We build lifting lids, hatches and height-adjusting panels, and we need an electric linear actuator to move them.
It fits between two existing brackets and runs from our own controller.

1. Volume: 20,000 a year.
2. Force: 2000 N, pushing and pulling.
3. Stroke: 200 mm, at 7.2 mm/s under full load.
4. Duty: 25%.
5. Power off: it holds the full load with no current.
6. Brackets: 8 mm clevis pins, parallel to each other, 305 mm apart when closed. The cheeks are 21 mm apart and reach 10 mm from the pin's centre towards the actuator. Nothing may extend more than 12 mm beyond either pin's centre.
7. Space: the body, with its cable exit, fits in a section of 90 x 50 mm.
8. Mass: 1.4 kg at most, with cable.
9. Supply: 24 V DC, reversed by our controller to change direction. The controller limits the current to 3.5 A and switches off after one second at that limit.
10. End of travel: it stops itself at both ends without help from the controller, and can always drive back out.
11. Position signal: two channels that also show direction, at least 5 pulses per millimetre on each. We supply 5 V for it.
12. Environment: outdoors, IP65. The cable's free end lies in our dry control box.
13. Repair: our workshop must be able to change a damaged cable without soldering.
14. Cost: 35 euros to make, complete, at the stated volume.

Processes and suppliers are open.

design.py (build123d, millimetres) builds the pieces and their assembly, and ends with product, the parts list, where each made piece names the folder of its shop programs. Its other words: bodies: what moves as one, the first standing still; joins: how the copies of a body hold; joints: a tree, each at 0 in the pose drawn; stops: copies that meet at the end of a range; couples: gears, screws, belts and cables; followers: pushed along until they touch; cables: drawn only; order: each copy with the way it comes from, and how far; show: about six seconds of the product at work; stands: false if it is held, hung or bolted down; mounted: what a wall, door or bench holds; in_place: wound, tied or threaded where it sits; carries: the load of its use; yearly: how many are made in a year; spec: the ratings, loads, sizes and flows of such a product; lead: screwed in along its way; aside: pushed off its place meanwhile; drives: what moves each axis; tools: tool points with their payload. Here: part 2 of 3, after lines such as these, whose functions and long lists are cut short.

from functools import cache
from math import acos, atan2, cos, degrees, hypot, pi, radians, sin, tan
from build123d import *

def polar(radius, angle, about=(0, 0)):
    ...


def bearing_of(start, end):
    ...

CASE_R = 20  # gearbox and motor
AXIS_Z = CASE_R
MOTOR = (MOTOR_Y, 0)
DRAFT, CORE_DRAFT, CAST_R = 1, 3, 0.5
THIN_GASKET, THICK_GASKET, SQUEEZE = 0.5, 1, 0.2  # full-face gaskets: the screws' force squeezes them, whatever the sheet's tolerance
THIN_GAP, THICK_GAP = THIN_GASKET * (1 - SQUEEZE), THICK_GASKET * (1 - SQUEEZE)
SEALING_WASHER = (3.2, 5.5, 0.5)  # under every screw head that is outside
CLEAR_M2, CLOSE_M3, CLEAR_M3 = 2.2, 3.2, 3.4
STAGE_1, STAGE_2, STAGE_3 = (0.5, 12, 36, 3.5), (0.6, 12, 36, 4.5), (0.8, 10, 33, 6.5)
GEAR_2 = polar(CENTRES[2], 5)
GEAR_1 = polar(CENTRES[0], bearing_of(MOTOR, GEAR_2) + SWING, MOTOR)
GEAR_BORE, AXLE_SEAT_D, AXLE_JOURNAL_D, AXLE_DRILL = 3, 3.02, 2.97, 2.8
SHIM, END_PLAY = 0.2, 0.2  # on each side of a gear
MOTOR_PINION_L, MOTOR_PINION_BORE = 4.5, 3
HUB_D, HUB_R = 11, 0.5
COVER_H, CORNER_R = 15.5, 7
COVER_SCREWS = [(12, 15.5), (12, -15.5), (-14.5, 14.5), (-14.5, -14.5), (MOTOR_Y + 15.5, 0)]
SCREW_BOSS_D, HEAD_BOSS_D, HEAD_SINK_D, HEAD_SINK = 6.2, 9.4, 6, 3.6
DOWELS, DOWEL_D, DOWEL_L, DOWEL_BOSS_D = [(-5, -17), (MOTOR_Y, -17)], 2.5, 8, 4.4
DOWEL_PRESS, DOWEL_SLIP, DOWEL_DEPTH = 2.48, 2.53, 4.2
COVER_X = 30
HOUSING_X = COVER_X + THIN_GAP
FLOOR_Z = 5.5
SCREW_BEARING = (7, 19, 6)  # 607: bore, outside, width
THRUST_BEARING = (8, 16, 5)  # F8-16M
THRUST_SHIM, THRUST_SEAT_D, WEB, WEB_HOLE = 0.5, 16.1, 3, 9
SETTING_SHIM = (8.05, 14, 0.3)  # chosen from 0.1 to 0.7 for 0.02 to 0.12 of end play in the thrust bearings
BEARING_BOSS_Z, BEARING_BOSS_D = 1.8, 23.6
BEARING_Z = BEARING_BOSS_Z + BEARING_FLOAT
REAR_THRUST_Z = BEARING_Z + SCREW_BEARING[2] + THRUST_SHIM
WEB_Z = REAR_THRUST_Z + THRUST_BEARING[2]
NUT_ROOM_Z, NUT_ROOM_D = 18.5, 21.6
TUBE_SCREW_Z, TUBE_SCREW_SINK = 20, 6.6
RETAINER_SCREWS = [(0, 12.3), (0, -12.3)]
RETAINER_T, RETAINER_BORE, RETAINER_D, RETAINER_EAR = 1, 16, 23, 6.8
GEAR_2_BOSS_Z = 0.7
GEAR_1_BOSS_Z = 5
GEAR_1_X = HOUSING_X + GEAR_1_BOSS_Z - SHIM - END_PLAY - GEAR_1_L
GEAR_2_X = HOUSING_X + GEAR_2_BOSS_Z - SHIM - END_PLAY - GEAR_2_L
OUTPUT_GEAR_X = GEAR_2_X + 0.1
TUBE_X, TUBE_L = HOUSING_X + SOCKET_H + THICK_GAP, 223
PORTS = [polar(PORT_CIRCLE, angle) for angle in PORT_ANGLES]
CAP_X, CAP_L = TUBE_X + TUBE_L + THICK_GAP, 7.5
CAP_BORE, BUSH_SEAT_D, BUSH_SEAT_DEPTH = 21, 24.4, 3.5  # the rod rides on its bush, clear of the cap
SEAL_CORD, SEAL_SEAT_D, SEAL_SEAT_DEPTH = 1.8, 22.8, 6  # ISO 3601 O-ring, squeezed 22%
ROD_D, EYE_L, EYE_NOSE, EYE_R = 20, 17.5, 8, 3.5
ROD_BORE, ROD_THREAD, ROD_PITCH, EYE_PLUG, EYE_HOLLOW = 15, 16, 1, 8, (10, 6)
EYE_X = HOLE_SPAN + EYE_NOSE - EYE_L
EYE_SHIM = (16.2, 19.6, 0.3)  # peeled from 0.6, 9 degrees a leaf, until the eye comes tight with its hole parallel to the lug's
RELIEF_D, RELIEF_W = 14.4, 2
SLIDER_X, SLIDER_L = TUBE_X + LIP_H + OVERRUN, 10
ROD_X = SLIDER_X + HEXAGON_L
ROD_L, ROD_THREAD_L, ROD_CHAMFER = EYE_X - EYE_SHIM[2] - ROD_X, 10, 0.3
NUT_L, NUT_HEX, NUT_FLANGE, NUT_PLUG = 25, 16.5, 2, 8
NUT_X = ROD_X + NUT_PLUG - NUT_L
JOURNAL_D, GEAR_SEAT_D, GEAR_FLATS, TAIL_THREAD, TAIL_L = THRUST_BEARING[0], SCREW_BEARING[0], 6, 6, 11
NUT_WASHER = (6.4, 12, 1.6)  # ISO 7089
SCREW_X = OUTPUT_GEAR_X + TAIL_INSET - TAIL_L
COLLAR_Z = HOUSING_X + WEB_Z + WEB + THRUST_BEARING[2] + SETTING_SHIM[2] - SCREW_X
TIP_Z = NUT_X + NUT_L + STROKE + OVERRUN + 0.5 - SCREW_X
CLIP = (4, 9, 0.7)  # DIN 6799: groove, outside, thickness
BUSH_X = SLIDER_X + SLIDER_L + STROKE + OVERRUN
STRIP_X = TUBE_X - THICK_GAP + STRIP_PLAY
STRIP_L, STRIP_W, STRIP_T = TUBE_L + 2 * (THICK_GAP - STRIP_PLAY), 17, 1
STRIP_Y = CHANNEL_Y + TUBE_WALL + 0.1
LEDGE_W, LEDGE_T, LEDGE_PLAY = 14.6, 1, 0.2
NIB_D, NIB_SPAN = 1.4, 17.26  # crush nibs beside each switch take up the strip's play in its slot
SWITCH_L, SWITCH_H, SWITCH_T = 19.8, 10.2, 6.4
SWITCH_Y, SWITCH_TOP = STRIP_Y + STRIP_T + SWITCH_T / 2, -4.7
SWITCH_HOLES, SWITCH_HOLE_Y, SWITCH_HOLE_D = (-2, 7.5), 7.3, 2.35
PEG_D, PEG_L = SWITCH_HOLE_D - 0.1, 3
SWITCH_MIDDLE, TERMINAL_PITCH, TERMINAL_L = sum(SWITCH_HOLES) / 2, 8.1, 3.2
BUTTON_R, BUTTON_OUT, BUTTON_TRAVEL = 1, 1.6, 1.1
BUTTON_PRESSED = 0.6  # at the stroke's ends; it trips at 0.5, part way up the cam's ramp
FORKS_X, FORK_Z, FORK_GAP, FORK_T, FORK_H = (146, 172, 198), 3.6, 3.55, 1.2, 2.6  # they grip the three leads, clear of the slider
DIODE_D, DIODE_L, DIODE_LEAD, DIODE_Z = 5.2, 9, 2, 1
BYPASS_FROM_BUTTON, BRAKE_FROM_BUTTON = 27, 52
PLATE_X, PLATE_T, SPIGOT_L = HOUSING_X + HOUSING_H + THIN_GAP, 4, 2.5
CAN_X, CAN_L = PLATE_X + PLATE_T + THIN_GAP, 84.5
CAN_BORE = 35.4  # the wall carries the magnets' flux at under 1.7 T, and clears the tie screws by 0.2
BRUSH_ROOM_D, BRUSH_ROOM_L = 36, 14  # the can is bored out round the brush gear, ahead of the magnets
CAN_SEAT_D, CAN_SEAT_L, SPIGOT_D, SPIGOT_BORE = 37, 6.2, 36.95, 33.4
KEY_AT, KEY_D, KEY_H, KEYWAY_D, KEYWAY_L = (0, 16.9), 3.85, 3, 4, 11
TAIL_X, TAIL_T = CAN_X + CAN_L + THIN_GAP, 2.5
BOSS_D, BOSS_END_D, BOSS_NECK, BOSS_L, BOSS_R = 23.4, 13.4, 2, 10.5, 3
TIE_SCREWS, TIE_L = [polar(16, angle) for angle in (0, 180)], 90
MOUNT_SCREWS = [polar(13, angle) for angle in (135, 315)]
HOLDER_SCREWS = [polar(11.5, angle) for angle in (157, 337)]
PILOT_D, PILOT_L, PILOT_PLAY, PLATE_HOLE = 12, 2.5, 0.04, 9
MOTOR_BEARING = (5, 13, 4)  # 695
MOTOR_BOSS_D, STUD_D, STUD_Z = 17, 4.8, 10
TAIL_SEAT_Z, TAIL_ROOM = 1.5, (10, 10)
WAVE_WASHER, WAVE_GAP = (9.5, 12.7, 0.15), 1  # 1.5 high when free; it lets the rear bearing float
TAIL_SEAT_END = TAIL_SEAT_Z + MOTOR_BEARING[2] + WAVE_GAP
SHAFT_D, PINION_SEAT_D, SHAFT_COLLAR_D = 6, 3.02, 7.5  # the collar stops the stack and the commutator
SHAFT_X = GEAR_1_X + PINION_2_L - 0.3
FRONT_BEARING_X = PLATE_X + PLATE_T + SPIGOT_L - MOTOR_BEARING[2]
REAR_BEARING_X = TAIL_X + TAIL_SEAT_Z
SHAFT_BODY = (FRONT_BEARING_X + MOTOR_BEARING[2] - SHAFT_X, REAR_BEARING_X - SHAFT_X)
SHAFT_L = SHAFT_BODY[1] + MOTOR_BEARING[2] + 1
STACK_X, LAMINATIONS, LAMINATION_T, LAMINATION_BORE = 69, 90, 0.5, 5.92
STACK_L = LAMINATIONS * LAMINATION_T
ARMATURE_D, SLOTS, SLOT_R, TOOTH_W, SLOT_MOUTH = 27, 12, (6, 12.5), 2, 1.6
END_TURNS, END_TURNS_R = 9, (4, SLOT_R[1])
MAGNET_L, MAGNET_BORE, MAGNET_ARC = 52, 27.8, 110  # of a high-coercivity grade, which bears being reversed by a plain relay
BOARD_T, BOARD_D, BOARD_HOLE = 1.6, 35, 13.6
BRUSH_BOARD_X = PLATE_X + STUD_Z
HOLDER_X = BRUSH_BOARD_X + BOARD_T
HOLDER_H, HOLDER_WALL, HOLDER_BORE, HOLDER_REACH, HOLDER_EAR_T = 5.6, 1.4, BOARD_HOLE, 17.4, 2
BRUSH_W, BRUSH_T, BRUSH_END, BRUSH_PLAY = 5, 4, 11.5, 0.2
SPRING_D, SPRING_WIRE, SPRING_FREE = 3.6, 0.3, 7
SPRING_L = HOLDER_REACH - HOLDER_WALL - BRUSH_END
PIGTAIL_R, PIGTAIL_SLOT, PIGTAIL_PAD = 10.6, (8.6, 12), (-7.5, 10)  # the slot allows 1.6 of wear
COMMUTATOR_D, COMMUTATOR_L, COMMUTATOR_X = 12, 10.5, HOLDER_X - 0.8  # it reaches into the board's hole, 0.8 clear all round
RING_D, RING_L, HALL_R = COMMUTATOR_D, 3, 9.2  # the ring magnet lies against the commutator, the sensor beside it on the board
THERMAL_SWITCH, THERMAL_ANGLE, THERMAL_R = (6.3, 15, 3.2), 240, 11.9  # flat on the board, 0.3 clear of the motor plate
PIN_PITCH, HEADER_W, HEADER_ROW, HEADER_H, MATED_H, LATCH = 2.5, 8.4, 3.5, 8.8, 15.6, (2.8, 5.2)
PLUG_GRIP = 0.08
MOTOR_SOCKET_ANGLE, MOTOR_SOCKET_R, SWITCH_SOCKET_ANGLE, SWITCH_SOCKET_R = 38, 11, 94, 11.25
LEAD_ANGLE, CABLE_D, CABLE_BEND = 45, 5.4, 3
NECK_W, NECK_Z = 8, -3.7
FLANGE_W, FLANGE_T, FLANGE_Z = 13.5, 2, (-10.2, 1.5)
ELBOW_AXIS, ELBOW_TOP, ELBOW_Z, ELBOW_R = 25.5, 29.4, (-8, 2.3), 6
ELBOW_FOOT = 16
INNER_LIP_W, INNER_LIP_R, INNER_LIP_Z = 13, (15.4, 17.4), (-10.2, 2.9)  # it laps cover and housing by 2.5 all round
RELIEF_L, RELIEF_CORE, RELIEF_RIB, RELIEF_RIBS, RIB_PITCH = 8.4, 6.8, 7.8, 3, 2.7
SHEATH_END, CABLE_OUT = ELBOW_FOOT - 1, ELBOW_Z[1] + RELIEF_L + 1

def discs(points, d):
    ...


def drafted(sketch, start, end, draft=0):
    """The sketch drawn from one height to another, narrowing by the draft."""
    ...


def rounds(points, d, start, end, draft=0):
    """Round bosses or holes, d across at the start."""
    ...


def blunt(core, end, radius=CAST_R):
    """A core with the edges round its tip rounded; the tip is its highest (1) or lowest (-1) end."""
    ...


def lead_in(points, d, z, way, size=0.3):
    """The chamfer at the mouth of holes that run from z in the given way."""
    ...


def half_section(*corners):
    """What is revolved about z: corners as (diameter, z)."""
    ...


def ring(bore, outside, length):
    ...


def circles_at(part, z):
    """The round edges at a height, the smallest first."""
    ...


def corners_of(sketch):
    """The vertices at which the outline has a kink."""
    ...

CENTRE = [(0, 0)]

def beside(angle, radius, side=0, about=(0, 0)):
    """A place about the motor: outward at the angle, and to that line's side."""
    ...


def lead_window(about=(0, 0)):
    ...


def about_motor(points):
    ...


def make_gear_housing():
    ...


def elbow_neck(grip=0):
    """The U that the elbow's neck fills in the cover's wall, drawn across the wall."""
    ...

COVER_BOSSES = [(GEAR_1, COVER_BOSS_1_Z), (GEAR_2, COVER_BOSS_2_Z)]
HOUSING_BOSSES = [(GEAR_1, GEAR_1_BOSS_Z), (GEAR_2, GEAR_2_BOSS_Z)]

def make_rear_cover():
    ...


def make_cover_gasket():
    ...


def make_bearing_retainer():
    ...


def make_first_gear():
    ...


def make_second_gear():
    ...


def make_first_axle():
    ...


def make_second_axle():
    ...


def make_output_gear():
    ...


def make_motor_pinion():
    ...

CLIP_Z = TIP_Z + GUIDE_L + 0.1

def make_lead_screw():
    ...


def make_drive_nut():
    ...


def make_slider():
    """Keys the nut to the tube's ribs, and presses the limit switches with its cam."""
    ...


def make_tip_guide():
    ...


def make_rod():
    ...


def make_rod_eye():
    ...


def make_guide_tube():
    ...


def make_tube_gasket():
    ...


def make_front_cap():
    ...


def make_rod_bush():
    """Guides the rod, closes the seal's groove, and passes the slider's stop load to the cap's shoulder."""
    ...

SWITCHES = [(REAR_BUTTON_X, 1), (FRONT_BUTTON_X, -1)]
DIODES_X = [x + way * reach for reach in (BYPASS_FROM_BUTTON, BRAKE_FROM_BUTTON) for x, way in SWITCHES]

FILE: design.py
def make_switch_strip():
    """Built flat: x along the rod, z up from the channel's floor; its y is the product's -Z."""
    pegs = [(x + way * hole - STRIP_X, -SWITCH_TOP - SWITCH_HOLE_Y) for x, way in SWITCHES for hole in SWITCH_HOLES]
    nibs = [(x + way * hole - STRIP_X, side * (NIB_SPAN - NIB_D) / 2) for x, way in SWITCHES for hole in SWITCH_HOLES for side in (1, -1)]
    with BuildSketch() as plan:
        with Locations((STRIP_L / 2, 0)):
            RectangleRounded(STRIP_L, STRIP_W, 1)
    with BuildSketch() as prong:
        RectangleRounded(4, FORK_T, 0.3)
    with BuildSketch() as saddle:
        RectangleRounded(1.2, DIODE_D, 0.3)
    with BuildPart() as part:
        add(drafted(plan.sketch, 0, STRIP_T, 2))
        add(rounds(nibs, NIB_D, 0, STRIP_T + LEDGE_PLAY + 0.02))
        add(rounds(pegs, PEG_D, STRIP_T, STRIP_T + PEG_L))
        add(rounds(pegs, PEG_D, STRIP_T + PEG_L, STRIP_T + PEG_L + 1, 15))
        with Locations(*[(x - STRIP_X, side * (FORK_GAP + FORK_T) / 2 - FORK_Z) for x in FORKS_X for side in (1, -1)]):
            add(drafted(prong.sketch, STRIP_T, STRIP_T + FORK_H, DRAFT))
        for x in DIODES_X:
            middle = x - STRIP_X
            with Locations(*[(middle + side * DIODE_L / 4, -DIODE_Z) for side in (1, -1)]):
                add(drafted(saddle.sketch, STRIP_T, STRIP_T + 1.8, 2))
            with Locations((middle, -DIODE_Z, STRIP_T + SWITCH_T / 2)):
                Cylinder(DIODE_D / 2 + 0.03, DIODE_L, rotation=(0, 90, 0), mode=Mode.SUBTRACT)
    return part.part


# ---------------------------------------------------------------- motor


@cache
def plate_body():
    """The motor plate with its bosses, without its machined holes."""
    top, pilot = PLATE_T + SPIGOT_L, PILOT_D - PILOT_PLAY
    with BuildPart() as part:
        revolve(half_section(
            (0, -PILOT_L), (pilot - 0.6, -PILOT_L), (pilot, 0.3 - PILOT_L), (pilot, 0), (2 * CASE_R - 0.15, 0), (2 * CASE_R, PLATE_T),
            (SPIGOT_D, PLATE_T), (SPIGOT_D, top - 0.3), (SPIGOT_D - 0.6, top), (SPIGOT_BORE + 0.3, top), (SPIGOT_BORE, PLATE_T),
            (MOTOR_BOSS_D + 0.3, PLATE_T), (MOTOR_BOSS_D, top), (0, top)), Axis.Z)
        fillet(circles_at(part, PLATE_T)[:2], CAST_R)
        add(rounds(MOUNT_SCREWS, STUD_D + 1.2, PLATE_T, top, CORE_DRAFT))
        add(rounds(TIE_SCREWS + HOLDER_SCREWS, STUD_D, PLATE_T, STUD_Z, 2))
        add(drafted(lead_window(), 0, top, -2), mode=Mode.SUBTRACT)
    return part.part


def make_motor_plate():
    top = PLATE_T + SPIGOT_L
    with BuildPart() as part:
        add(plate_body())
        add(rounds(CENTRE, MOTOR_BEARING[1], top, top - MOTOR_BEARING[2]), mode=Mode.SUBTRACT)
        add(lead_in(CENTRE, MOTOR_BEARING[1], top, -1), mode=Mode.SUBTRACT)
        add(rounds(CENTRE, PLATE_HOLE, -PILOT_L, top), mode=Mode.SUBTRACT)
        add(rounds(TIE_SCREWS + MOUNT_SCREWS, 3, 0, STUD_Z), mode=Mode.SUBTRACT)
        add(rounds(HOLDER_SCREWS, 2, 0, STUD_Z), mode=Mode.SUBTRACT)
    return part.part


CAN_FRONT = [(CAN_SEAT_D, 0), (CAN_SEAT_D, CAN_SEAT_L), (BRUSH_ROOM_D, CAN_SEAT_L + 1), (BRUSH_ROOM_D, BRUSH_ROOM_L), (CAN_BORE, BRUSH_ROOM_L + BRUSH_ROOM_D - CAN_BORE)]
CAN_TAIL = [(CAN_SEAT_D, CAN_L), (CAN_SEAT_D, CAN_L - CAN_SEAT_L), (CAN_BORE, CAN_L - CAN_SEAT_L - CAN_SEAT_D + CAN_BORE)]


def make_motor_can():
    with BuildPart() as part:
        revolve(half_section((2 * CASE_R, 0), (2 * CASE_R, CAN_L), *CAN_TAIL, *reversed(CAN_FRONT)), Axis.Z)
        add(rounds([KEY_AT], KEYWAY_D, 0, KEYWAY_L), mode=Mode.SUBTRACT)
    return part.part


def plate_gasket_outline():
    """The motor's whole mounting face; the pilot and the screws pass through it."""
    with BuildSketch() as sketch:
        Circle(CASE_R)
        Circle(PILOT_D / 2, mode=Mode.SUBTRACT)
        add(lead_window(), mode=Mode.SUBTRACT)
        add(discs(MOUNT_SCREWS, CLOSE_M3), mode=Mode.SUBTRACT)
    return sketch.sketch


def make_plate_gasket():
    with BuildPart() as part:
        extrude(plate_gasket_outline(), THIN_GASKET)
    return part.part


def motor_gasket_outline():
    """The whole end of the can; it sits on the spigot."""
    with BuildSketch() as sketch:
        Circle(CASE_R)
        Circle(CAN_SEAT_D / 2, mode=Mode.SUBTRACT)
    return sketch.sketch


def make_motor_gasket():
    with BuildPart() as part:
        extrude(motor_gasket_outline(), THIN_GASKET)
    return part.part


@cache
def tail_body():
    """The tail cap with its boss, without its machined holes."""
    with BuildPart() as part:
        revolve(half_section(
            (0, 0), (SPIGOT_BORE, 0), (SPIGOT_BORE + 0.3, -SPIGOT_L), (SPIGOT_D - 0.6, -SPIGOT_L), (SPIGOT_D, 0.3 - SPIGOT_L), (SPIGOT_D, 0),
            (2 * CASE_R, 0), (2 * CASE_R - 0.1, TAIL_T), (BOSS_D, TAIL_T), (BOSS_D - 0.2, TAIL_T + BOSS_NECK),
            (BOSS_END_D, TAIL_T + BOSS_L), (0, TAIL_T + BOSS_L)), Axis.Z)
        fillet(circles_at(part, TAIL_T + BOSS_L), BOSS_R)
        fillet(circles_at(part, TAIL_T), 0.6)
        fillet(circles_at(part, 0)[0], CAST_R)
        add(rounds(TIE_SCREWS, STUD_D, 0, -SPIGOT_L, 2))
        add(blunt(rounds(CENTRE, TAIL_ROOM[0], 0, TAIL_ROOM[1], 6), 1, 1.5), mode=Mode.SUBTRACT)
    return part.part


def make_tail_cap():
    with BuildPart() as part:
        add(tail_body())
        add(rounds(CENTRE, MOTOR_BEARING[1], 0, TAIL_SEAT_END), mode=Mode.SUBTRACT)
        add(lead_in(CENTRE, MOTOR_BEARING[1], 0, 1), mode=Mode.SUBTRACT)
        add(rounds(TIE_SCREWS, CLOSE_M3, -SPIGOT_L, TAIL_T), mode=Mode.SUBTRACT)
    return part.part


JOURNAL = MOTOR_BEARING[0]
SHAFT_COLLAR = (COMMUTATOR_X + COMMUTATOR_L - SHAFT_X, STACK_X - SHAFT_X)
SHAFT_NOSE = [(PINION_SEAT_D - 0.6, 0), (PINION_SEAT_D, 0.3), (PINION_SEAT_D, MOTOR_PINION_L), (JOURNAL - 0.6, MOTOR_PINION_L),
              (JOURNAL, MOTOR_PINION_L + 0.3), (JOURNAL, SHAFT_BODY[0]), (SHAFT_D - 0.3, SHAFT_BODY[0]), (SHAFT_D, SHAFT_BODY[0] + 0.5),
              (SHAFT_D, SHAFT_COLLAR[0]), (SHAFT_COLLAR_D, SHAFT_COLLAR[0])]
SHAFT_TAIL = [(JOURNAL - 0.6, SHAFT_L), (JOURNAL, SHAFT_L - 0.3), (JOURNAL, SHAFT_BODY[1]), (SHAFT_D - 0.3, SHAFT_BODY[1]), (SHAFT_D, SHAFT_BODY[1] - 0.5),
              (SHAFT_D, SHAFT_COLLAR[1]), (SHAFT_COLLAR_D, SHAFT_COLLAR[1])]


def make_motor_shaft():
    with BuildPart() as part:
        revolve(half_section((0, 0), *SHAFT_NOSE, *reversed(SHAFT_TAIL), (0, SHAFT_L)), Axis.Z)
    return part.part


def slot_outline(inset=0):
    """One armature slot about +x, between teeth of even width."""
    def half(radius):
        return radius * tan(pi / SLOTS) - TOOTH_W / 2 / cos(pi / SLOTS) - inset
    inner, outer = SLOT_R[0] + inset, SLOT_R[1] - inset
    with BuildSketch() as sketch:
        Polygon((inner, -half(inner)), (outer, -half(outer)), (outer, half(outer)), (inner, half(inner)), align=None)
        if not inset:
            fillet(sketch.vertices(), 0.4)
            with Locations(((ARMATURE_D / 2 + outer) / 2, 0)):
                Rectangle(2.5, SLOT_MOUTH)
    return sketch.sketch


def lamination_outline():
    with BuildSketch() as sketch:
        Circle(ARMATURE_D / 2)
        with PolarLocations(0, SLOTS):
            add(slot_outline(), mode=Mode.SUBTRACT)
    return sketch.sketch


def make_lamination():
    with BuildPart() as part:
        extrude(lamination_outline(), LAMINATION_T)
        add(rounds(CENTRE, LAMINATION_BORE, 0, LAMINATION_T), mode=Mode.SUBTRACT)
    return part.part


def brush_guides():
    with BuildSketch() as sketch:
        Rectangle(BRUSH_W + BRUSH_PLAY, 2 * (HOLDER_REACH - HOLDER_WALL))
    return sketch.sketch


def pigtail_slot():
    with BuildSketch() as sketch:
        with Locations((-(BRUSH_W + HOLDER_WALL) / 2, sum(PIGTAIL_SLOT) / 2)):
            Rectangle(2 * HOLDER_WALL, PIGTAIL_SLOT[1] - PIGTAIL_SLOT[0])
    return drafted(sketch.sketch, 0, BRUSH_T - 1, DRAFT)


def make_brush_holder():
    """Two brush boxes, open toward the board that closes them, and the key for the can."""
    with BuildSketch() as boxes:
        Circle(HOLDER_BORE / 2 + HOLDER_WALL)
        RectangleRounded(BRUSH_W + BRUSH_PLAY + 2 * HOLDER_WALL, 2 * HOLDER_REACH, 1)
        fillet(corners_of(boxes), 0.8)
    with BuildSketch() as ears:
        SlotCenterToCenter(2 * hypot(*HOLDER_SCREWS[0]), STUD_D, rotation=bearing_of((0, 0), HOLDER_SCREWS[0]))
    with BuildPart() as part:
        add(drafted(boxes.sketch, 0, HOLDER_H, DRAFT))
        add(drafted(ears.sketch, 0, HOLDER_EAR_T, DRAFT))
        add(rounds([KEY_AT], KEY_D, 0, KEY_H, DRAFT))
        add(rounds(CENTRE, HOLDER_BORE, 0, HOLDER_H, DRAFT), mode=Mode.SUBTRACT)
        add(drafted(brush_guides(), 0, BRUSH_T + BRUSH_PLAY, 0.6), mode=Mode.SUBTRACT)
        with PolarLocations(0, 2):
            add(pigtail_slot(), mode=Mode.SUBTRACT)
        add(rounds(HOLDER_SCREWS, CLEAR_M2 + 0.1, 0, HOLDER_EAR_T, DRAFT), mode=Mode.SUBTRACT)
    return part.part


def make_brush_spring():
    return ring(SPRING_D - 2 * SPRING_WIRE, SPRING_D, SPRING_L)


def from_parts_side(points):
    """The board's parts face the gearbox, so it sees the motor's y turned over."""
    return [(x, -y) for x, y in points]


def brush_board_outline():
    with BuildSketch() as sketch:
        Circle(BOARD_D / 2)
        for spot in TIE_SCREWS:
            with Locations(Pos(*spot) * Rot(0, 0, bearing_of((0, 0), spot)) * Pos(3, 0)):
                SlotCenterToCenter(6, 3.6, mode=Mode.SUBTRACT)
        Circle(BOARD_HOLE / 2, mode=Mode.SUBTRACT)
    return sketch.sketch


def make_brush_board():
    with BuildPart() as part:
        extrude(brush_board_outline(), BOARD_T)
        add(rounds(from_parts_side(HOLDER_SCREWS), CLEAR_M2, 0, BOARD_T), mode=Mode.SUBTRACT)
    return part.part


# ---------------------------------------------------------------- cable entry


def make_cable_end():
    """The length of cable over which the elbow is moulded."""
    with BuildPart() as part:
        with BuildLine(Plane.XZ):
            FilletPolyline((SHEATH_END, NECK_Z), (ELBOW_AXIS, NECK_Z), (ELBOW_AXIS, CABLE_OUT), radius=CABLE_BEND)
        with BuildSketch(Plane.YZ.offset(SHEATH_END)):
            with Locations((0, NECK_Z)):
                Circle(CABLE_D / 2)
        sweep()
    return part.part


@cache
def elbow_body():
    """The elbow with its cable still in it."""
    with BuildSketch(Plane.XZ) as side:
        with Locations((CASE_R + 1, ELBOW_Z[0])):
            Rectangle(ELBOW_TOP - CASE_R - 1, ELBOW_Z[1] - ELBOW_Z[0], align=Align.MIN)
        fillet(side.vertices().group_by(Axis.X)[-1].sort_by(Axis.Y)[0], ELBOW_R)
    with BuildPart() as part:
        extrude(side.sketch, NECK_W / 2, both=True)
        fillet(part.edges().filter_by(lambda e: abs(e.center().Y) > NECK_W / 2 - 0.01 and e.center().X > CASE_R + 1.1 and e.center().Z < ELBOW_Z[1] - 0.1), 1.5)
        for width, (back, front), (inner, outer) in ((FLANGE_W, FLANGE_Z, (CASE_R - 0.1, CASE_R + FLANGE_T)), (INNER_LIP_W, INNER_LIP_Z, INNER_LIP_R)):
            with BuildSketch(Plane.YZ) as plan:
                with Locations((0, (back + front) / 2)):
                    Rectangle(width, front - back)
                fillet(plan.vertices().group_by(Axis.Y)[0], width / 3)
            add(extrude(plan.sketch, 2 * CASE_R, mode=Mode.PRIVATE) & Pos(0, 0, back) * ring(2 * inner, 2 * outer, front - back))
        extrude(Pos(ELBOW_FOOT, 0) * elbow_neck(grip=0.25), CASE_R + 1.2 - ELBOW_FOOT, dir=(1, 0, 0))
        add(rounds([(ELBOW_AXIS, 0)], RELIEF_CORE, ELBOW_Z[1], ELBOW_Z[1] + RELIEF_L))
        for k in range(RELIEF_RIBS):
            with Locations((ELBOW_AXIS, 0, ELBOW_Z[1] + 2 + k * RIB_PITCH)):
                Torus(RELIEF_RIB / 2 - 0.8, 0.8)
    return part.part


def make_cable_elbow():
    with BuildPart() as part:
        add(elbow_body())
        add(make_cable_end(), mode=Mode.SUBTRACT)
    return part.part


# ---------------------------------------------------------------- bought parts


def screw(d, length, head_d, head_h, top_d, key=None):
    """A machine screw with a hexagon socket of that key, or else a cross recess."""
    with BuildPart() as part:
        with BuildSketch(Plane.XZ):
            with BuildLine():
                rim = head_h * (0.9 if top_d > 0.8 * head_d else 0.4 if key is None else 0.15)
                Polyline((top_d / 2, head_h), (0, head_h), (0, -length), (0.38 * d, -length), (d / 2, 0.12 * d - length), (d / 2, 0), (head_d / 2, 0), (head_d / 2, rim))
                RadiusArc((top_d / 2, head_h), (head_d / 2, rim), head_d / 2)
            make_face()
        revolve(axis=Axis.Z)
        with BuildSketch(Plane.XY.offset(head_h)):
            if key:
                RegularPolygon(key / 2, 6, major_radius=False)
            else:
                Rectangle(d, d / 4)
                Rectangle(d / 4, d)
        extrude(amount=-0.55 * head_h, mode=Mode.SUBTRACT)
    return part.part


def socket_screw(length):
    return screw(3, length, 5.5, 3, 5, key=2.5)


def button_screw(length):
    return screw(3, length, 5.7, 1.65, 2.4, key=2)


def small_screw(length):
    return screw(2, length, 4, 1.6, 2.4)


def make_tie_screw():
    return screw(3, TIE_L, 6.9, 1.9, 3)


def make_lock_nut():
    with BuildPart() as part:
        with BuildSketch():
            RegularPolygon(5, 6, major_radius=False)
        extrude(amount=5.2)
        revolve(half_section((0, 5.2), (9.4, 5.2), (8, 7), (0, 7)), Axis.Z)
        add(rounds(CENTRE, TAIL_THREAD, 0, 7), mode=Mode.SUBTRACT)
    return part.part


def make_dowel():
    with BuildPart() as part:
        add(rounds(CENTRE, DOWEL_D, 0, DOWEL_L))
        chamfer(part.edges().filter_by(GeomType.CIRCLE), DOWEL_D / 10)
    return part.part


def make_tip_clip():
    with BuildPart() as part:
        with BuildSketch():
            Circle(CLIP[1] / 2)
            Circle(CLIP[0] / 2, mode=Mode.SUBTRACT)
            Polygon((0, -1.6), (CLIP[1], -2.6), (CLIP[1], 2.6), (0, 1.6), align=None, mode=Mode.SUBTRACT)
        extrude(amount=CLIP[2])
    return part.part


def bearing_rings(bore, outside, width):
    """The grooved inner ring, and the outer ring with its shields and its row of balls as one bead."""
    race, ball = bore + 0.32 * (outside - bore), (outside - bore) / 8
    pitch = race / 2 + 0.6 * ball
    with BuildPart() as inner:
        add(ring(bore, race, width))
        with Locations((0, 0, width / 2)):
            Torus(pitch, ball + 0.02, mode=Mode.SUBTRACT)
    with BuildPart() as outer:
        add(ring(race + 0.4, outside, width))
        with Locations((0, 0, width / 2)):
            Torus(pitch, ball)
    return inner.part, outer.part


def make_thrust_race():
    """The shaft washer of a thrust bearing, with its balls and cage."""
    bore, outside, width = THRUST_BEARING
    with BuildPart() as part:
        add(ring(bore, outside - 0.2, 1.3))
        with Locations((0, 0, width / 2)):
            with PolarLocations((bore + outside) / 4, 9):
                Sphere(1.25)
            add(Pos(0, 0, -0.3) * ring(bore + 0.6, outside - 0.6, 0.6))
        add(rounds(CENTRE, outside, width - 1.3, width), mode=Mode.SUBTRACT)
    return part.part


def make_thrust_seat():
    """The housing washer of a thrust bearing."""
    return ring(THRUST_BEARING[0] + 0.2, THRUST_BEARING[1], 1.3)


def make_wave_washer():
    bore, outside, thickness = WAVE_WASHER
    swing = (WAVE_GAP + 0.1 - thickness) / 2
    with BuildLine() as rims:
        for d in (bore, outside):
            Spline(*[(*polar(d / 2, angle), swing * cos(radians(3 * angle))) for angle in range(0, 360, 10)], periodic=True)
    with BuildPart() as part:
        add(Solid.extrude(Pos(0, 0, -thickness / 2) * Face.make_surface_from_curves(*rims.edges()), (0, 0, thickness)))
    return part.part


def make_rod_seal():
    with BuildPart() as part:
        Torus((ROD_D + SEAL_CORD) / 2, SEAL_CORD / 2)
    return part.part


def make_limit_switch():
    """A 20 x 10 x 6 microswitch: its button stands on the origin, and its terminals point along +y."""
    with BuildPart() as part:
        with BuildSketch():
            with Locations((SWITCH_MIDDLE, SWITCH_H / 2)):
                RectangleRounded(SWITCH_L, SWITCH_H, 0.5)
            add(discs([(x, SWITCH_HOLE_Y) for x in SWITCH_HOLES], SWITCH_HOLE_D), mode=Mode.SUBTRACT)
        extrude(amount=SWITCH_T / 2, both=True)
        Box(2 * BUTTON_R + 0.1, 6, 3.1, mode=Mode.SUBTRACT)
        with Locations(*[(SWITCH_MIDDLE + k * TERMINAL_PITCH, SWITCH_H + TERMINAL_L / 2) for k in (-1, 0, 1)]):
            Box(1.8, TERMINAL_L, 0.5)
    return part.part


def make_switch_button():
    with BuildPart() as part:
        with BuildSketch():
            with Locations((0, BUTTON_R - BUTTON_OUT)):
                Circle(BUTTON_R)
                Rectangle(2 * BUTTON_R, 2.4, align=(Align.CENTER, Align.MIN))
        extrude(amount=1.5, both=True)
    return part.part


def make_diode():
    with BuildPart() as part:
        Cylinder(DIODE_D / 2, DIODE_L)
        Cylinder(0.6, DIODE_L + 2 * DIODE_LEAD)
    return part.part


def make_field_magnet():
    with BuildPart() as part:
        section = half_section((MAGNET_BORE, 0), (CAN_BORE - 0.1, 0), (CAN_BORE - 0.1, MAGNET_L), (MAGNET_BORE, MAGNET_L))
        revolve(section.rotate(Axis.Z, -MAGNET_ARC / 2), Axis.Z, MAGNET_ARC)
    return part.part


def make_winding():
    """Twelve coils: their sides lie in the slots, their end turns on the stack."""
    with BuildPart() as part:
        with BuildSketch():
            with PolarLocations(0, SLOTS):
                add(slot_outline(inset=0.25))
        extrude(amount=STACK_L)
        with BuildSketch(Plane.XZ) as heads:
            with Locations((END_TURNS_R[0], -END_TURNS), (END_TURNS_R[0], STACK_L)):
                Rectangle(END_TURNS_R[1] - END_TURNS_R[0], END_TURNS, align=Align.MIN)
            levels = heads.vertices().group_by(Axis.Y)
            fillet(levels[0] + levels[-1], 3.5)
        revolve(axis=Axis.Z)
    return part.part


def make_commutator():
    length, hooks = COMMUTATOR_L, 2.5
    with BuildPart() as part:
        revolve(half_section(
            (LAMINATION_BORE, 0), (COMMUTATOR_D - 0.8, 0), (COMMUTATOR_D, 0.4), (COMMUTATOR_D, length - hooks),
            (COMMUTATOR_D + hooks, length - hooks), (COMMUTATOR_D + hooks, length), (LAMINATION_BORE, length)), Axis.Z)
        with PolarLocations(COMMUTATOR_D / 2 + 0.8, SLOTS, start_angle=15):
            Box(2.6, 0.4, length, align=(Align.CENTER, Align.CENTER, Align.MIN), mode=Mode.SUBTRACT)
    return part.part


def make_brush():
    with BuildPart() as part:
        with BuildSketch():
            Rectangle(BRUSH_W, BRUSH_END, align=(Align.CENTER, Align.MIN))
            Circle(COMMUTATOR_D / 2, mode=Mode.SUBTRACT)
        extrude(amount=BRUSH_T)
    return part.part


def make_thermal_switch():
    with BuildPart() as part:
        Box(*THERMAL_SWITCH, align=(Align.CENTER, Align.CENTER, Align.MIN))
    return part.part


def connector(rows):
    """A shrouded header with rows of three pins, and its plug; the latch on +x keys them."""
    depth, upright = HEADER_ROW + (rows - 1) * PIN_PITCH, (Align.CENTER, Align.CENTER, Align.MIN)
    arm = depth / 2 + LATCH[0] - 1.2
    with BuildPart() as header:
        Box(depth, HEADER_W, HEADER_H, align=upright)
        with Locations(((depth + LATCH[0]) / 2, 0)):
            Box(*LATCH, HEADER_H, align=upright)
        with Locations((0, 0, 1.5)):
            Box(depth - 1.2, HEADER_W - 1.2, HEADER_H, align=upright, mode=Mode.SUBTRACT)
        with Locations((arm, 0, 4)):
            Box(1.2, LATCH[1] - 1.4, HEADER_H, align=upright, mode=Mode.SUBTRACT)
    with BuildPart() as plug:
        with Locations((0, 0, 1.5)):
            Box(depth - 1.2, HEADER_W - 1.2 + PLUG_GRIP, HEADER_H - 1.5, align=upright)
        with Locations((0, 0, HEADER_H)):
            Box(depth, HEADER_W, MATED_H - HEADER_H, align=upright)
        with Locations((arm, 0, 5)):
            Box(1, LATCH[1] - 1.6, MATED_H - 6, align=upright)
        with Locations((arm / 2, 0, HEADER_H + 1.5)):
            Box(arm, LATCH[1] - 1.6, 1.2, align=upright)
    return header.part, plug.part


# ---------------------------------------------------------------- places


def spot(x, where=(0, 0)):
    return [x, where[0], AXIS_Z + where[1]]


def at(x, where=(0, 0), turn=0):
    """A piece's z along +X."""
    return Pos(*spot(x, where)) * Plane.YZ.location * Rot(0, 0, turn)


def back(x, where=(0, 0), turn=0):
    """A piece's z along -X."""
    return at(x, where, turn) * Rot(180, 0, 0)


def switch_at(x, way, top):
    return Plane(spot(x, (SWITCH_Y, top)), x_dir=(way, 0, 0), z_dir=(0, -way, 0)).location


def meshed(stage, wheel, pinion, wheel_turn):
    """The turn at which a pinion's teeth stand in its wheel's gaps."""
    line = bearing_of(wheel, pinion)
    return line + 180 + 180 / stage[1] - (wheel_turn - line) * stage[2] / stage[1]


GEAR_2_TURN = meshed(STAGE_3, (0, 0), GEAR_2, 0)
GEAR_1_TURN = meshed(STAGE_2, GEAR_2, GEAR_1, GEAR_2_TURN)
PINION_TURN = meshed(STAGE_1, GEAR_1, MOTOR, GEAR_1_TURN)
COVER_SCREW_L, TUBE_SCREW_L, CAP_SCREW_L, MOUNT_SCREW_L, RETAINER_SCREW_L, HOLDER_SCREW_L = 20, 16, 16, 8, 6, 8


if __name__ == "__main__":
    screw_inner, screw_outer = bearing_rings(*SCREW_BEARING)
    motor_inner, motor_outer = bearing_rings(*MOTOR_BEARING)
    motor_socket, motor_plug = connector(2)
    switch_socket, switch_plug = connector(1)
    tube_gasket, motor_gasket, lamination = make_tube_gasket(), make_motor_gasket(), make_lamination()
    thrust_race, thrust_seat = make_thrust_race(), make_thrust_seat()
    gear_shim, dowel = ring(GEAR_BORE + 0.05, 6, SHIM), make_dowel()
    bosses = [*[at(HOUSING_X + z, p) for p, z in HOUSING_BOSSES], *[back(COVER_X + z, p) for p, z in COVER_BOSSES]]
    switch, button, diode = make_limit_switch(), make_switch_button(), make_diode()
    magnet, brush, brush_spring, tie_screw = make_field_magnet(), make_brush(), make_brush_spring(), make_tie_screw()
    thin, thick = (THIN_GASKET + THIN_GAP) / 2, (THICK_GASKET + THICK_GAP) / 2
    web_x = HOUSING_X + WEB_Z
    sealing_washer, under_head = ring(*SEALING_WASHER), Pos(0, 0, SEALING_WASHER[2])
    cover_heads = [back(COVER_X - COVER_H + HEAD_SINK, p) for p in COVER_SCREWS]
    cap_heads = [at(CAP_X + CAP_L, p) for p in PORTS]
    tie_heads = [at(TAIL_X + TAIL_T, p) for p in about_motor(TIE_SCREWS)]
    motor_plug_at = back(BRUSH_BOARD_X, polar(MOTOR_SOCKET_R, MOTOR_SOCKET_ANGLE, MOTOR), MOTOR_SOCKET_ANGLE)
    switch_plug_at = back(BRUSH_BOARD_X, polar(SWITCH_SOCKET_R, SWITCH_SOCKET_ANGLE, MOTOR), SWITCH_SOCKET_ANGLE)
    assembly = Compound(children=[
        at(HOUSING_X) * make_gear_housing(),  # Gear housing-1
        at(COVER_X) * make_rear_cover(),  # Rear cover-1
        at(HOUSING_X - thin) * make_cover_gasket(),  # Cover gasket-1
        *[place * sealing_washer for place in cover_heads + cap_heads + tie_heads],  # Sealing washer
        *[place * under_head * socket_screw(COVER_SCREW_L) for place in cover_heads],  # Cover screw
        at(COVER_X, MOTOR, LEAD_ANGLE) * make_cable_elbow(),  # Cable elbow-1
        at(COVER_X, MOTOR, LEAD_ANGLE) * make_cable_end(),  # Cable end-1
        at(HOUSING_X + GEAR_1_BOSS_Z, GEAR_1) * make_first_axle(),  # First axle-1
        at(HOUSING_X + GEAR_2_BOSS_Z, GEAR_2) * make_second_axle(),  # Second axle-1
        *[place * Pos(0, 0, -SHIM) * gear_shim for place in bosses],  # Gear shim
        *[at(HOUSING_X + DOWEL_DEPTH - DOWEL_L, p) * dowel for p in DOWELS],  # Dowel
        at(GEAR_1_X, GEAR_1, GEAR_1_TURN) * make_first_gear(),  # First gear-1
        at(GEAR_2_X, GEAR_2, GEAR_2_TURN) * make_second_gear(),  # Second gear-1
        at(OUTPUT_GEAR_X) * make_output_gear(),  # Output gear-1

        back(OUTPUT_GEAR_X) * ring(*NUT_WASHER),  # Nut washer-1
        back(OUTPUT_GEAR_X - NUT_WASHER[2]) * make_lock_nut(),  # Lock nut-1
        at(HOUSING_X + BEARING_BOSS_Z - RETAINER_T) * make_bearing_retainer(),  # Bearing retainer-1
        *[back(HOUSING_X + BEARING_BOSS_Z - RETAINER_T, p) * button_screw(RETAINER_SCREW_L) for p in RETAINER_SCREWS],  # Retainer screw
        at(HOUSING_X + BEARING_Z) * screw_inner,  # Screw bearing inner-1
        at(HOUSING_X + BEARING_Z) * screw_outer,  # Screw bearing outer-1
        at(HOUSING_X + REAR_THRUST_Z - THRUST_SHIM) * ring(GEAR_SEAT_D + 0.05, HUB_D - 0.5, THRUST_SHIM),  # Thrust shim-1
        back(SCREW_X + COLLAR_Z) * ring(*SETTING_SHIM),  # Setting shim-1
        *[place * thrust_race for place in (at(web_x - THRUST_BEARING[2]), back(web_x + WEB + THRUST_BEARING[2]))],  # Thrust race
        *[place * thrust_seat for place in (back(web_x), at(web_x + WEB))],  # Thrust seat
        at(SCREW_X) * make_lead_screw(),  # Lead screw-1
        at(SCREW_X + TIP_Z) * make_tip_guide(),  # Tip guide-1
        at(SCREW_X + CLIP_Z + 0.05) * make_tip_clip(),  # Tip clip-1
        at(NUT_X) * make_drive_nut(),  # Drive nut-1
        at(SLIDER_X) * make_slider(),  # Slider-1
        at(ROD_X) * make_rod(),  # Rod-1
        back(EYE_X) * ring(*EYE_SHIM),  # Eye shim-1
        at(EYE_X) * make_rod_eye(),  # Rod eye-1
        at(TUBE_X - thick) * tube_gasket,  # Socket gasket-1
        at(TUBE_X) * make_guide_tube(),  # Guide tube-1
        *[back(HOUSING_X + TUBE_SCREW_Z, p) * socket_screw(TUBE_SCREW_L) for p in PORTS],  # Tube screw
        at(BUSH_X) * make_rod_bush(),  # Rod bush-1
        at(CAP_X + (BUSH_SEAT_DEPTH + SEAL_SEAT_DEPTH) / 2) * make_rod_seal(),  # Rod seal-1
        at(CAP_X - thick) * tube_gasket,  # Cap gasket-1
        at(CAP_X) * make_front_cap(),  # Front cap-1
        *[place * under_head * button_screw(CAP_SCREW_L) for place in cap_heads],  # Cap screw
        Pos(STRIP_X, STRIP_Y, AXIS_Z) * Rot(-90, 0, 0) * make_switch_strip(),  # Switch strip-1
        *[switch_at(x, way, SWITCH_TOP) * switch for x, way in SWITCHES],  # Limit switch
        *[switch_at(x, way, SWITCH_TOP + pressed) * button for (x, way), pressed in zip(SWITCHES, (BUTTON_PRESSED, 0))],  # Switch button
        *[at(x, (SWITCH_Y, DIODE_Z)) * diode for x in DIODES_X],  # Diode
        at(PLATE_X - thin, MOTOR) * make_plate_gasket(),  # Plate gasket-1
        *[at(x - thin, MOTOR) * motor_gasket for x in (CAN_X, TAIL_X)],  # Motor gasket
        at(PLATE_X, MOTOR) * make_motor_plate(),  # Motor plate-1
        *[back(HOUSING_X + FLOOR_Z, p) * button_screw(MOUNT_SCREW_L) for p in about_motor(MOUNT_SCREWS)],  # Motor screw
        at(CAN_X, MOTOR) * make_motor_can(),  # Motor can-1
        *[at(STACK_X + (STACK_L - MAGNET_L) / 2, MOTOR, turn) * magnet for turn in (90, 270)],  # Field magnet
        at(TAIL_X, MOTOR) * make_tail_cap(),  # Tail cap-1
        *[place * under_head * tie_screw for place in tie_heads],  # Tie screw
        *[at(x, MOTOR) * motor_inner for x in (FRONT_BEARING_X, REAR_BEARING_X)],  # Motor bearing inner
        *[at(x, MOTOR) * motor_outer for x in (FRONT_BEARING_X, REAR_BEARING_X)],  # Motor bearing outer
        at(TAIL_X + TAIL_SEAT_END - WAVE_GAP / 2, MOTOR) * make_wave_washer(),  # Wave washer-1
        at(SHAFT_X, MOTOR) * make_motor_shaft(),  # Motor shaft-1
        at(SHAFT_X, MOTOR, PINION_TURN) * make_motor_pinion(),  # Motor pinion-1
        *[at(STACK_X + k * LAMINATION_T, MOTOR) * lamination for k in range(LAMINATIONS)],  # Lamination
        at(STACK_X, MOTOR) * make_winding(),  # Winding-1
        at(COMMUTATOR_X, MOTOR) * make_commutator(),  # Commutator-1
        at(COMMUTATOR_X - RING_L, MOTOR) * ring(SHAFT_D + 0.05, RING_D, RING_L),  # Ring magnet-1
        back(HOLDER_X, MOTOR) * make_brush_board(),  # Brush board-1
        at(HOLDER_X, MOTOR) * make_brush_holder(),  # Brush holder-1
        *[at(HOLDER_X + BRUSH_PLAY / 2, MOTOR, turn) * brush for turn in (0, 180)],  # Brush
        *[at(HOLDER_X + (BRUSH_T + BRUSH_PLAY) / 2, MOTOR, turn) * Pos(0, BRUSH_END) * Rot(-90, 0, 0) * brush_spring for turn in (0, 180)],  # Brush spring
        *[at(HOLDER_X + HOLDER_EAR_T, p) * small_screw(HOLDER_SCREW_L) for p in about_motor(HOLDER_SCREWS)],  # Holder screw
        motor_plug_at * motor_socket,  # Motor socket-1
        motor_plug_at * motor_plug,  # Motor plug-1
        switch_plug_at * switch_socket,  # Switch socket-1
        switch_plug_at * switch_plug,  # Switch plug-1
        back(BRUSH_BOARD_X, polar(THERMAL_R, THERMAL_ANGLE, MOTOR), THERMAL_ANGLE) * make_thermal_switch(),  # Thermal switch-1
    ])


# ---------------------------------------------------------------- wiring


def lead(d, colour, points, first=None, last=None):
    """A cable through the points, leaving and arriving in the given ways."""
    spots = [Vector(*p) for p in points]
    legs = [b - a for a, b in zip(spots, spots[1:])]
    ways = [Vector(*first) if first else legs[0], *[a + b for a, b in zip(legs, legs[1:])], Vector(*last) if last else legs[-1]]
    return {"d": d, "finish": colour, "through": [["frame", list(p), list(w.normalized())] for p, w in zip(spots, ways)]}


def in_motor(x, where):
    return spot(x, *about_motor([where]))


def in_channel(*points):
    return [spot(x, (y, z)) for x, y, z in points]


FORWARD, BACKWARD, INWARD = (1, 0, 0), (-1, 0, 0), (0, *polar(-1, LEAD_ANGLE))
POWER_D, SWITCH_LEAD_D, SIGNAL_D = 1.5, 1.2, 0.9  # 0.5, 0.34 and 0.14 mm2
NECK_X, PLUG_X = COVER_X + NECK_Z, BRUSH_BOARD_X - MATED_H
TERMINAL_Z = SWITCH_TOP + SWITCH_H + TERMINAL_L / 2
COMMON, OPEN, CLOSED = (SWITCH_MIDDLE + k * TERMINAL_PITCH for k in (-1, 0, 1))  # the terminals, from the button
DIODE_REACH = DIODE_L / 2 + DIODE_LEAD
SUPPLY_LANE, BRAKE_LANE, LINK_LANE, OPEN_LANE, BYPASS_LANE = (-11.4, 8.2), (-11.4, 6.8), (-12.7, 8.2), (-12.7, 6.8), (-14.8, 7.1)  # past switches and diodes
DUCT_WAY = [(27, 15.8), (23, 15.8), (17.5, 13), (12.5, 10.8), (7.8, 12.2), (4.2, 15.6), (0, 16.4), (-4.5, 15.2), (-8.5, 12)]
# The cord's cores: pin of the motor plug, its row (outward is 1) and side, and where the core leaves the sheath
CORES = {"white": (1, 1, 1, (1.1, 1)), "yellow": (2, 1, 0, (1.4, 0)), "brown": (3, 1, -1, (1.1, -1)),
         "red": (4, -1, 1, (-0.8, 0.8)), "green": (5, -1, 0, (0.4, 0)), "black": (6, -1, -1, (-0.8, -0.8))}
COIL = [(52, 59, 37), (67, 64, 31), (86, 70, 23), (109, 74, 15), (129, 76, 13), (146, 76, 12), (162, 73, 11), (178, 65, 10), (198, 55, 9), (219, 51, 9),
        (231, 58, 9), (228, 68, 10), (216, 76, 11), (194, 80, 13), (170, 82, 16), (146, 85, 17), (130, 88, 23), (114, 94, 27), (94, 95, 30), (76, 88, 35),
        (69, 73, 38), (75, 62, 37), (89, 60, 32), (110, 65, 25), (130, 71, 20), (146, 73, 18), (162, 68, 17), (186, 54, 15), (211, 39, 10), (229, 35, 10),
        (239, 43, 13), (230, 54, 16), (210, 62, 18), (178, 72, 20), (146, 79, 18), (129, 88, 16), (101, 100, 17), (80, 103, 18), (63, 99, 19), (51, 88, 20),
        (57, 79, 20), (73, 76, 20), (97, 78, 18), (129, 81, 13), (146, 82, 12), (166, 81, 9), (178, 77, 9), (178, 69, 4), (165, 74, 3), (146, 83, 5),
        (120, 92, 5), (86, 101, 4), (58, 101, 3), (36, 89, 3), (31, 69, 3), (37, 57, 3), (51, 55, 3), (66, 60, 3), (86, 68, 3), (107, 74, 3),
        (128, 76, 4), (146, 75, 6), (170, 64, 3), (195, 62, 3), (219, 59, 3), (230, 57, 3)]
TAILS = {"green": [(235, 62, 3), (244, 67, 4), (255, 70, 5), (262, 70, 5)], "brown": [(236, 60, 3), (244, 64, 3), (255, 70, 6), (260, 75, 6)],
         "yellow": [(236, 57, 3), (244, 58, 3), (255, 62, 4), (261, 63, 4)], "red": [(235, 56, 2), (243, 55, 2), (252, 57, 2), (256, 62, 2)],
         "white": [(236, 59, 2), (244, 63, 2), (254, 68, 3), (260, 70, 3)], "black": [(236, 60, 4), (244, 65, 5), (251, 68, 6), (256, 70, 7)]}
TIE = [(139, 71, 21), (144, 69, 18), (146, 74, 22), (146, 82, 22), (146, 88, 17), (146, 87, 4), (146, 80, 1), (146, 72, 4), (146, 69, 14), (153, 66, 12), (163, 62, 10), (171, 57, 8)]


def by_motor(x, angle, radius, side=0):
    return in_motor(x, beside(angle, radius, side))


def core_d(colour):
    return POWER_D if colour in ("red", "black") else SIGNAL_D


def motor_pole(colour):
    _, row, side, _ = CORES[colour]
    return beside(MOTOR_SOCKET_ANGLE, MOTOR_SOCKET_R + row * PIN_PITCH / 2, side * PIN_PITCH, MOTOR)


def switch_pole(layer):
    """Layers 0, 1 and 2 are the plug's poles 1 (motor), 2 (brake) and 3 (supply, next to the motor plug)."""
    return beside(SWITCH_SOCKET_ANGLE, SWITCH_SOCKET_R, (1 - layer) * PIN_PITCH, MOTOR)


def contact(pole):
    """A plug's crimp contact on its header's pin, which ends on the board's pad."""
    return lead(0.6, "tin", [spot(PLUG_X, pole), spot(BRUSH_BOARD_X, pole)])


def cord_core(colour):
    """From the sheath straight into the motor plug."""
    along, across = CORES[colour][-1]
    return lead(core_d(colour), f"{colour} plastic", [by_motor(NECK_X + along, LEAD_ANGLE, SHEATH_END, across), spot(PLUG_X, motor_pole(colour))], INWARD, FORWARD)


def by_switch(switch, *points):
    """Places in the channel, measured from a switch's button along its body."""
    x, way = SWITCHES[switch]
    return in_channel(*[(x + way * along, y, z) for along, y, z in points])


def through_duct(layer):
    """One of the three leads, from the switch plug through the duct and the socket's window to the tube."""
    x, loop = HOUSING_X + FLOOR_Z - 0.65 - (2 - layer) * SWITCH_LEAD_D, 4.4 - layer * 0.4
    y, z = switch_pole(layer)
    turn = [spot(PLUG_X, (y, z)), spot(PLUG_X - loop, (y - 2.4, z + 2.6)), spot(x - 1.2, (31.5 - layer * 0.7, 16))]
    down = (-15.6 + 1.3 * layer, 6.2 + 0.6 * layer)
    return [*turn, *[spot(x, p) for p in DUCT_WAY], spot(x + 0.3, (-11.5, 9.2)), *in_channel((x + 4.5, *down), (HOUSING_X + NUT_ROOM_Z, *down))]


def through_forks(side):
    low = (STRIP_Y + STRIP_T + SWITCH_LEAD_D / 2 + 0.1, FORK_Z + side * SWITCH_LEAD_D)
    return in_channel(*[(x, *low) for x in (FORKS_X[0] - 5, FORKS_X[0] - 2, FORKS_X[-1] + 2, FORKS_X[-1] + 5)])


def switch_leads():
    """Supply to the front switch, the link on to the rear one, its common to the motor, and the brake line to both brake diodes."""
    y, past = SWITCH_Y, BRAKE_FROM_BUTTON + DIODE_REACH
    supply = [*through_duct(2), *by_switch(0, (COMMON - 2, *SUPPLY_LANE), (past, *SUPPLY_LANE)), *through_forks(1),
              *by_switch(1, (past, *SUPPLY_LANE), (CLOSED + 8, *SUPPLY_LANE), (CLOSED, y + 0.6, TERMINAL_Z + 0.4))]
    link = [*by_switch(0, (CLOSED, y + 0.6, TERMINAL_Z + 0.9), (CLOSED + 6, *LINK_LANE), (past, *LINK_LANE)), *through_forks(0),
            *by_switch(1, (past, *LINK_LANE), (OPEN, LINK_LANE[0], LINK_LANE[1] + 0.4), (COMMON, y + 0.6, TERMINAL_Z + 0.9))]
    motor = [*through_duct(0), *by_switch(0, (COMMON - 0.9, y, TERMINAL_Z))]
    brake = [*through_duct(1), *by_switch(0, (COMMON - 2, *BRAKE_LANE), (past - 7, *BRAKE_LANE), (past - 0.6, y, DIODE_Z + 0.6))]
    onward = [*by_switch(0, (past, y, DIODE_Z)), *through_forks(-1), *by_switch(1, (past, y, DIODE_Z))]
    return [*[lead(SWITCH_LEAD_D, f"{colour} plastic", points, BACKWARD) for colour, points in (("red", supply), ("blue", motor), ("grey", brake))],
            lead(SWITCH_LEAD_D, "orange plastic", link, FORWARD), lead(SWITCH_LEAD_D, "grey plastic", onward, FORWARD, FORWARD)]


def diode_leads(switch):
    """The bypass diode lies between the closed contact and the common; the brake diode hangs on the open contact."""
    y, way, near, far = SWITCH_Y, SWITCHES[switch][1], BYPASS_FROM_BUTTON - DIODE_REACH, BYPASS_FROM_BUTTON + DIODE_REACH
    closed = [(near, y, DIODE_Z), (15.5, y, 4.5), (CLOSED + 0.9, y, TERMINAL_Z)]
    common = [(far, y, DIODE_Z), (far + 3.4, y - 0.5, 4), (far, *BYPASS_LANE), (near, *BYPASS_LANE), (0, *BYPASS_LANE), (COMMON, y - 0.6, TERMINAL_Z)]
    opened = [(BRAKE_FROM_BUTTON - DIODE_REACH, y, DIODE_Z), (far + 3, *OPEN_LANE), (near, *OPEN_LANE), (CLOSED - 2, *OPEN_LANE), (OPEN, y + 0.6, OPEN_LANE[1])]
    return [lead(SWITCH_LEAD_D, finish, by_switch(switch, *points), (side * way, 0, 0))
            for finish, points, side in (("tin", closed, -1), ("black plastic", common, 1), ("black plastic", opened, -1))]


def pigtail(side):
    pad, box = [side * v for v in PIGTAIL_PAD], -side * BRUSH_W / 2
    return lead(0.8, "copper", [in_motor(HOLDER_X + 2.2, (box, side * PIGTAIL_R)), in_motor(HOLDER_X, pad)], (0, -side, 0), BACKWARD)


# Supply rails
#   Motor: 24 V from the customer's H-bridge, reversed for direction; red positive extends. 3 A rated, at 25% duty. The bridge limits
#     it to 3.5 A and switches off after a second at that limit (a jam); a 5 A fuse guards the cord, and the emergency stop cuts the supply.
#     Red core - motor plug 4 - board - thermal switch - switch plug 3 - front switch - rear switch - switch plug 1 - brush - winding - brush - motor plug 6 - black core.
#     The current enters each switch at its closed contact and leaves by its common. The bypass diode across a tripped switch passes
#     only the current that leaves that end (cathode to the common at the rear, anode at the front).
#   Brake: a tripped switch puts the motor across its open contact, its brake diode (cathode to the contact at the rear, anode at the
#     front), switch plug 2 and 2.2 ohms on the board: 5 A at first, and the rotor stands after 20 rad, 0.35 mm of stroke.
#     A 33 V suppressor across the brushes takes the winding's kick while the contact is in flight.
#   Sensor: 5 to 24 V, 15 mA from the customer's controller. Yellow (plus), white (0 V), brown (A) and green (B) reach the Hall sensor
#     on the brush board by motor plug 2, 1, 3 and 5.
#   Cord and switch strip come with their plugs on. The air that the rod displaces passes between the cord's cores, so the cord ends in a dry box.
cables = [
    lead(CABLE_D, "black rubber", [by_motor(COVER_X + CABLE_OUT, LEAD_ANGLE, ELBOW_AXIS), *COIL], FORWARD),
    *[lead(core_d(colour), f"{colour} plastic", [COIL[-1], *points]) for colour, points in TAILS.items()],
    lead(1.4, "black plastic", TIE),
    *[cord_core(colour) for colour in CORES],
    *[contact(pole) for pole in (*map(motor_pole, CORES), *map(switch_pole, range(3)))],
    *switch_leads(),
    *diode_leads(0), *diode_leads(1),
    pigtail(1), pigtail(-1),
]


# ---------------------------------------------------------------- the product


def made(folder, material, finish, **more):
    return {"folder": folder, "material": material, "finish": finish, **more}


def bought(name, material, finish, grams, **more):
    return {"bought": name, "material": material, "finish": finish, "grams": grams, **more}


def thread(male, d, pitch, start, end, where=(0, 0)):
    return {"male": male, "d": d, "pitch": pitch, "from": [*where, start], "to": [*where, end]}


def copies(name, count):
    return [f"{name}-{k + 1}" for k in range(count)]


def put(names, way, travel):
    return {"put": [names] if isinstance(names, str) else names, "from": list(way), "travel": travel}


def first(name):
    return {"put": [name]}


def hinge(name, moves, x, where=(0, 0)):
    return {"name": name, "type": "hinge", "on": "frame", "moves": moves, "at": spot(x, where), "axis": list(FORWARD)}


SILVER = "#c4c4ca paint"
SWITCH_NAME = "microswitch 20x10x6, SPDT, 5 A 30 V DC, pin plunger"
THRUST_NAME = "thrust ball bearing F8-16M, 8x16x5, 4.9 kN static"
UP, TO_MOTOR = (0, 0, 1), (0, 1, 0)
STACK, DIODES = copies("Lamination", LAMINATIONS), copies("Diode", len(DIODES_X))
WASHERS = copies("Sealing washer", len(COVER_SCREWS + PORTS + TIE_SCREWS))
COVER_WASHERS, CAP_WASHERS, TIE_WASHERS = WASHERS[:len(COVER_SCREWS)], WASHERS[len(COVER_SCREWS):-len(TIE_SCREWS)], WASHERS[-len(TIE_SCREWS):]

product = {
    "name": "Linear actuator, 24 V, 2000 N, 200 mm stroke",
    "yearly": 20000,
    "pieces": {
        "Gear housing": made("gear_housing", "aluminium A380", SILVER),
        "Rear cover": made("rear_cover", "aluminium A380", SILVER),
        "Front cap": made("front_cap", "aluminium A380", SILVER),
        "Motor plate": made("motor_plate", "aluminium A380", SILVER),
        "Tail cap": made("tail_cap", "aluminium A380", SILVER),
        "Guide tube": made("guide_tube", "aluminium 6063-T6", "anodised aluminium"),
        # The closed length leaves room for five turns of each M16x1 thread; they shear at 11 MPa under the thrust
        "Rod": made("rod", "aluminium 6061-T6", "polished aluminium", threads=[thread(False, ROD_THREAD, ROD_PITCH, 0, ROD_THREAD_L), thread(False, ROD_THREAD, ROD_PITCH, ROD_L, ROD_L - ROD_THREAD_L)]),
        "Rod eye": made("rod_eye", "aluminium 6061-T6", "anodised aluminium", threads=[thread(True, ROD_THREAD, ROD_PITCH, -EYE_PLUG, -RELIEF_W)]),
        "Lead screw": made("lead_screw", "steel C45", "blackened steel"),
        "Drive nut": made("drive_nut", "brass C360", "brass", threads=[thread(True, ROD_THREAD, ROD_PITCH, NUT_L, NUT_L - NUT_PLUG + RELIEF_W)]),
        "Slider": made("slider", "acetal (POM)", "white plastic"),
        "Tip guide": made("tip_guide", "acetal (POM)", "white plastic"),
        "Rod bush": made("rod_bush", "acetal (POM)", "white plastic"),
        "Switch strip": made("switch_strip", "PBT-GF30 V0", "white plastic"),
        "First gear": made("first_gear", "sintered steel", "steel"),
        "Second gear": made("second_gear", "sintered steel", "steel"),
        "Output gear": made("output_gear", "sintered steel", "steel"),
        "First axle": made("first_axle", "case-hardening steel 16MnCr5", "steel"),
        "Second axle": made("second_axle", "case-hardening steel 16MnCr5", "steel"),
        "Motor pinion": made("motor_pinion", "case-hardening steel 16MnCr5", "steel"),
        "Bearing retainer": made("bearing_retainer", "steel DC01", "zinc steel"),
        "Motor can": made("motor_can", "mild steel S235", SILVER),
        "Motor shaft": made("motor_shaft", "steel C45", "steel"),
        "Lamination": made("lamination", "electrical steel M400-50A", "steel"),
        "Brush holder": made("brush_holder", "PA6-GF30 V0", "black plastic"),
        "Brush spring": made("brush_spring", "stainless steel 304", "stainless steel"),
        "Brush board": made("brush_board", "FR4", "green plastic"),
        "Cable elbow": made("cable_elbow", "TPE", "black rubber"),
        "Cover gasket": made("cover_gasket", "rubber NBR", "black rubber"),
        "Plate gasket": made("plate_gasket", "rubber NBR", "dark grey rubber"),
        "Motor gasket": made("motor_gasket", "rubber NBR", "dark grey rubber"),
        "Socket gasket": made("tube_gasket", "rubber NBR", "light grey rubber"),
        "Cap gasket": made("tube_gasket", "rubber NBR", "black rubber"),
        # Every machine screw comes with a locking patch on its thread
        "Cover screw": {"bought": f"ISO4762 M3x{COVER_SCREW_L}", "finish": "stainless steel"},
        "Tube screw": {"bought": f"ISO4762 M3x{TUBE_SCREW_L}"},
        "Cap screw": {"bought": f"ISO7380 M3x{CAP_SCREW_L}", "finish": "stainless steel"},
        "Motor screw": {"bought": f"ISO7380 M3x{MOUNT_SCREW_L}"},
        "Retainer screw": {"bought": f"ISO7380 M3x{RETAINER_SCREW_L}"},
        "Holder screw": {"bought": f"ISO7045 M2x{HOLDER_SCREW_L}"},
        "Tie screw": bought(f"truss head screw M3x{TIE_L}, JIS B1111, A2", "stainless steel 304", "stainless steel", 5, threads=[thread(True, 3, 0.5, 20 - TIE_L, -TIE_L)]),
        "Lock nut": {"bought": "ISO7040 M6"},
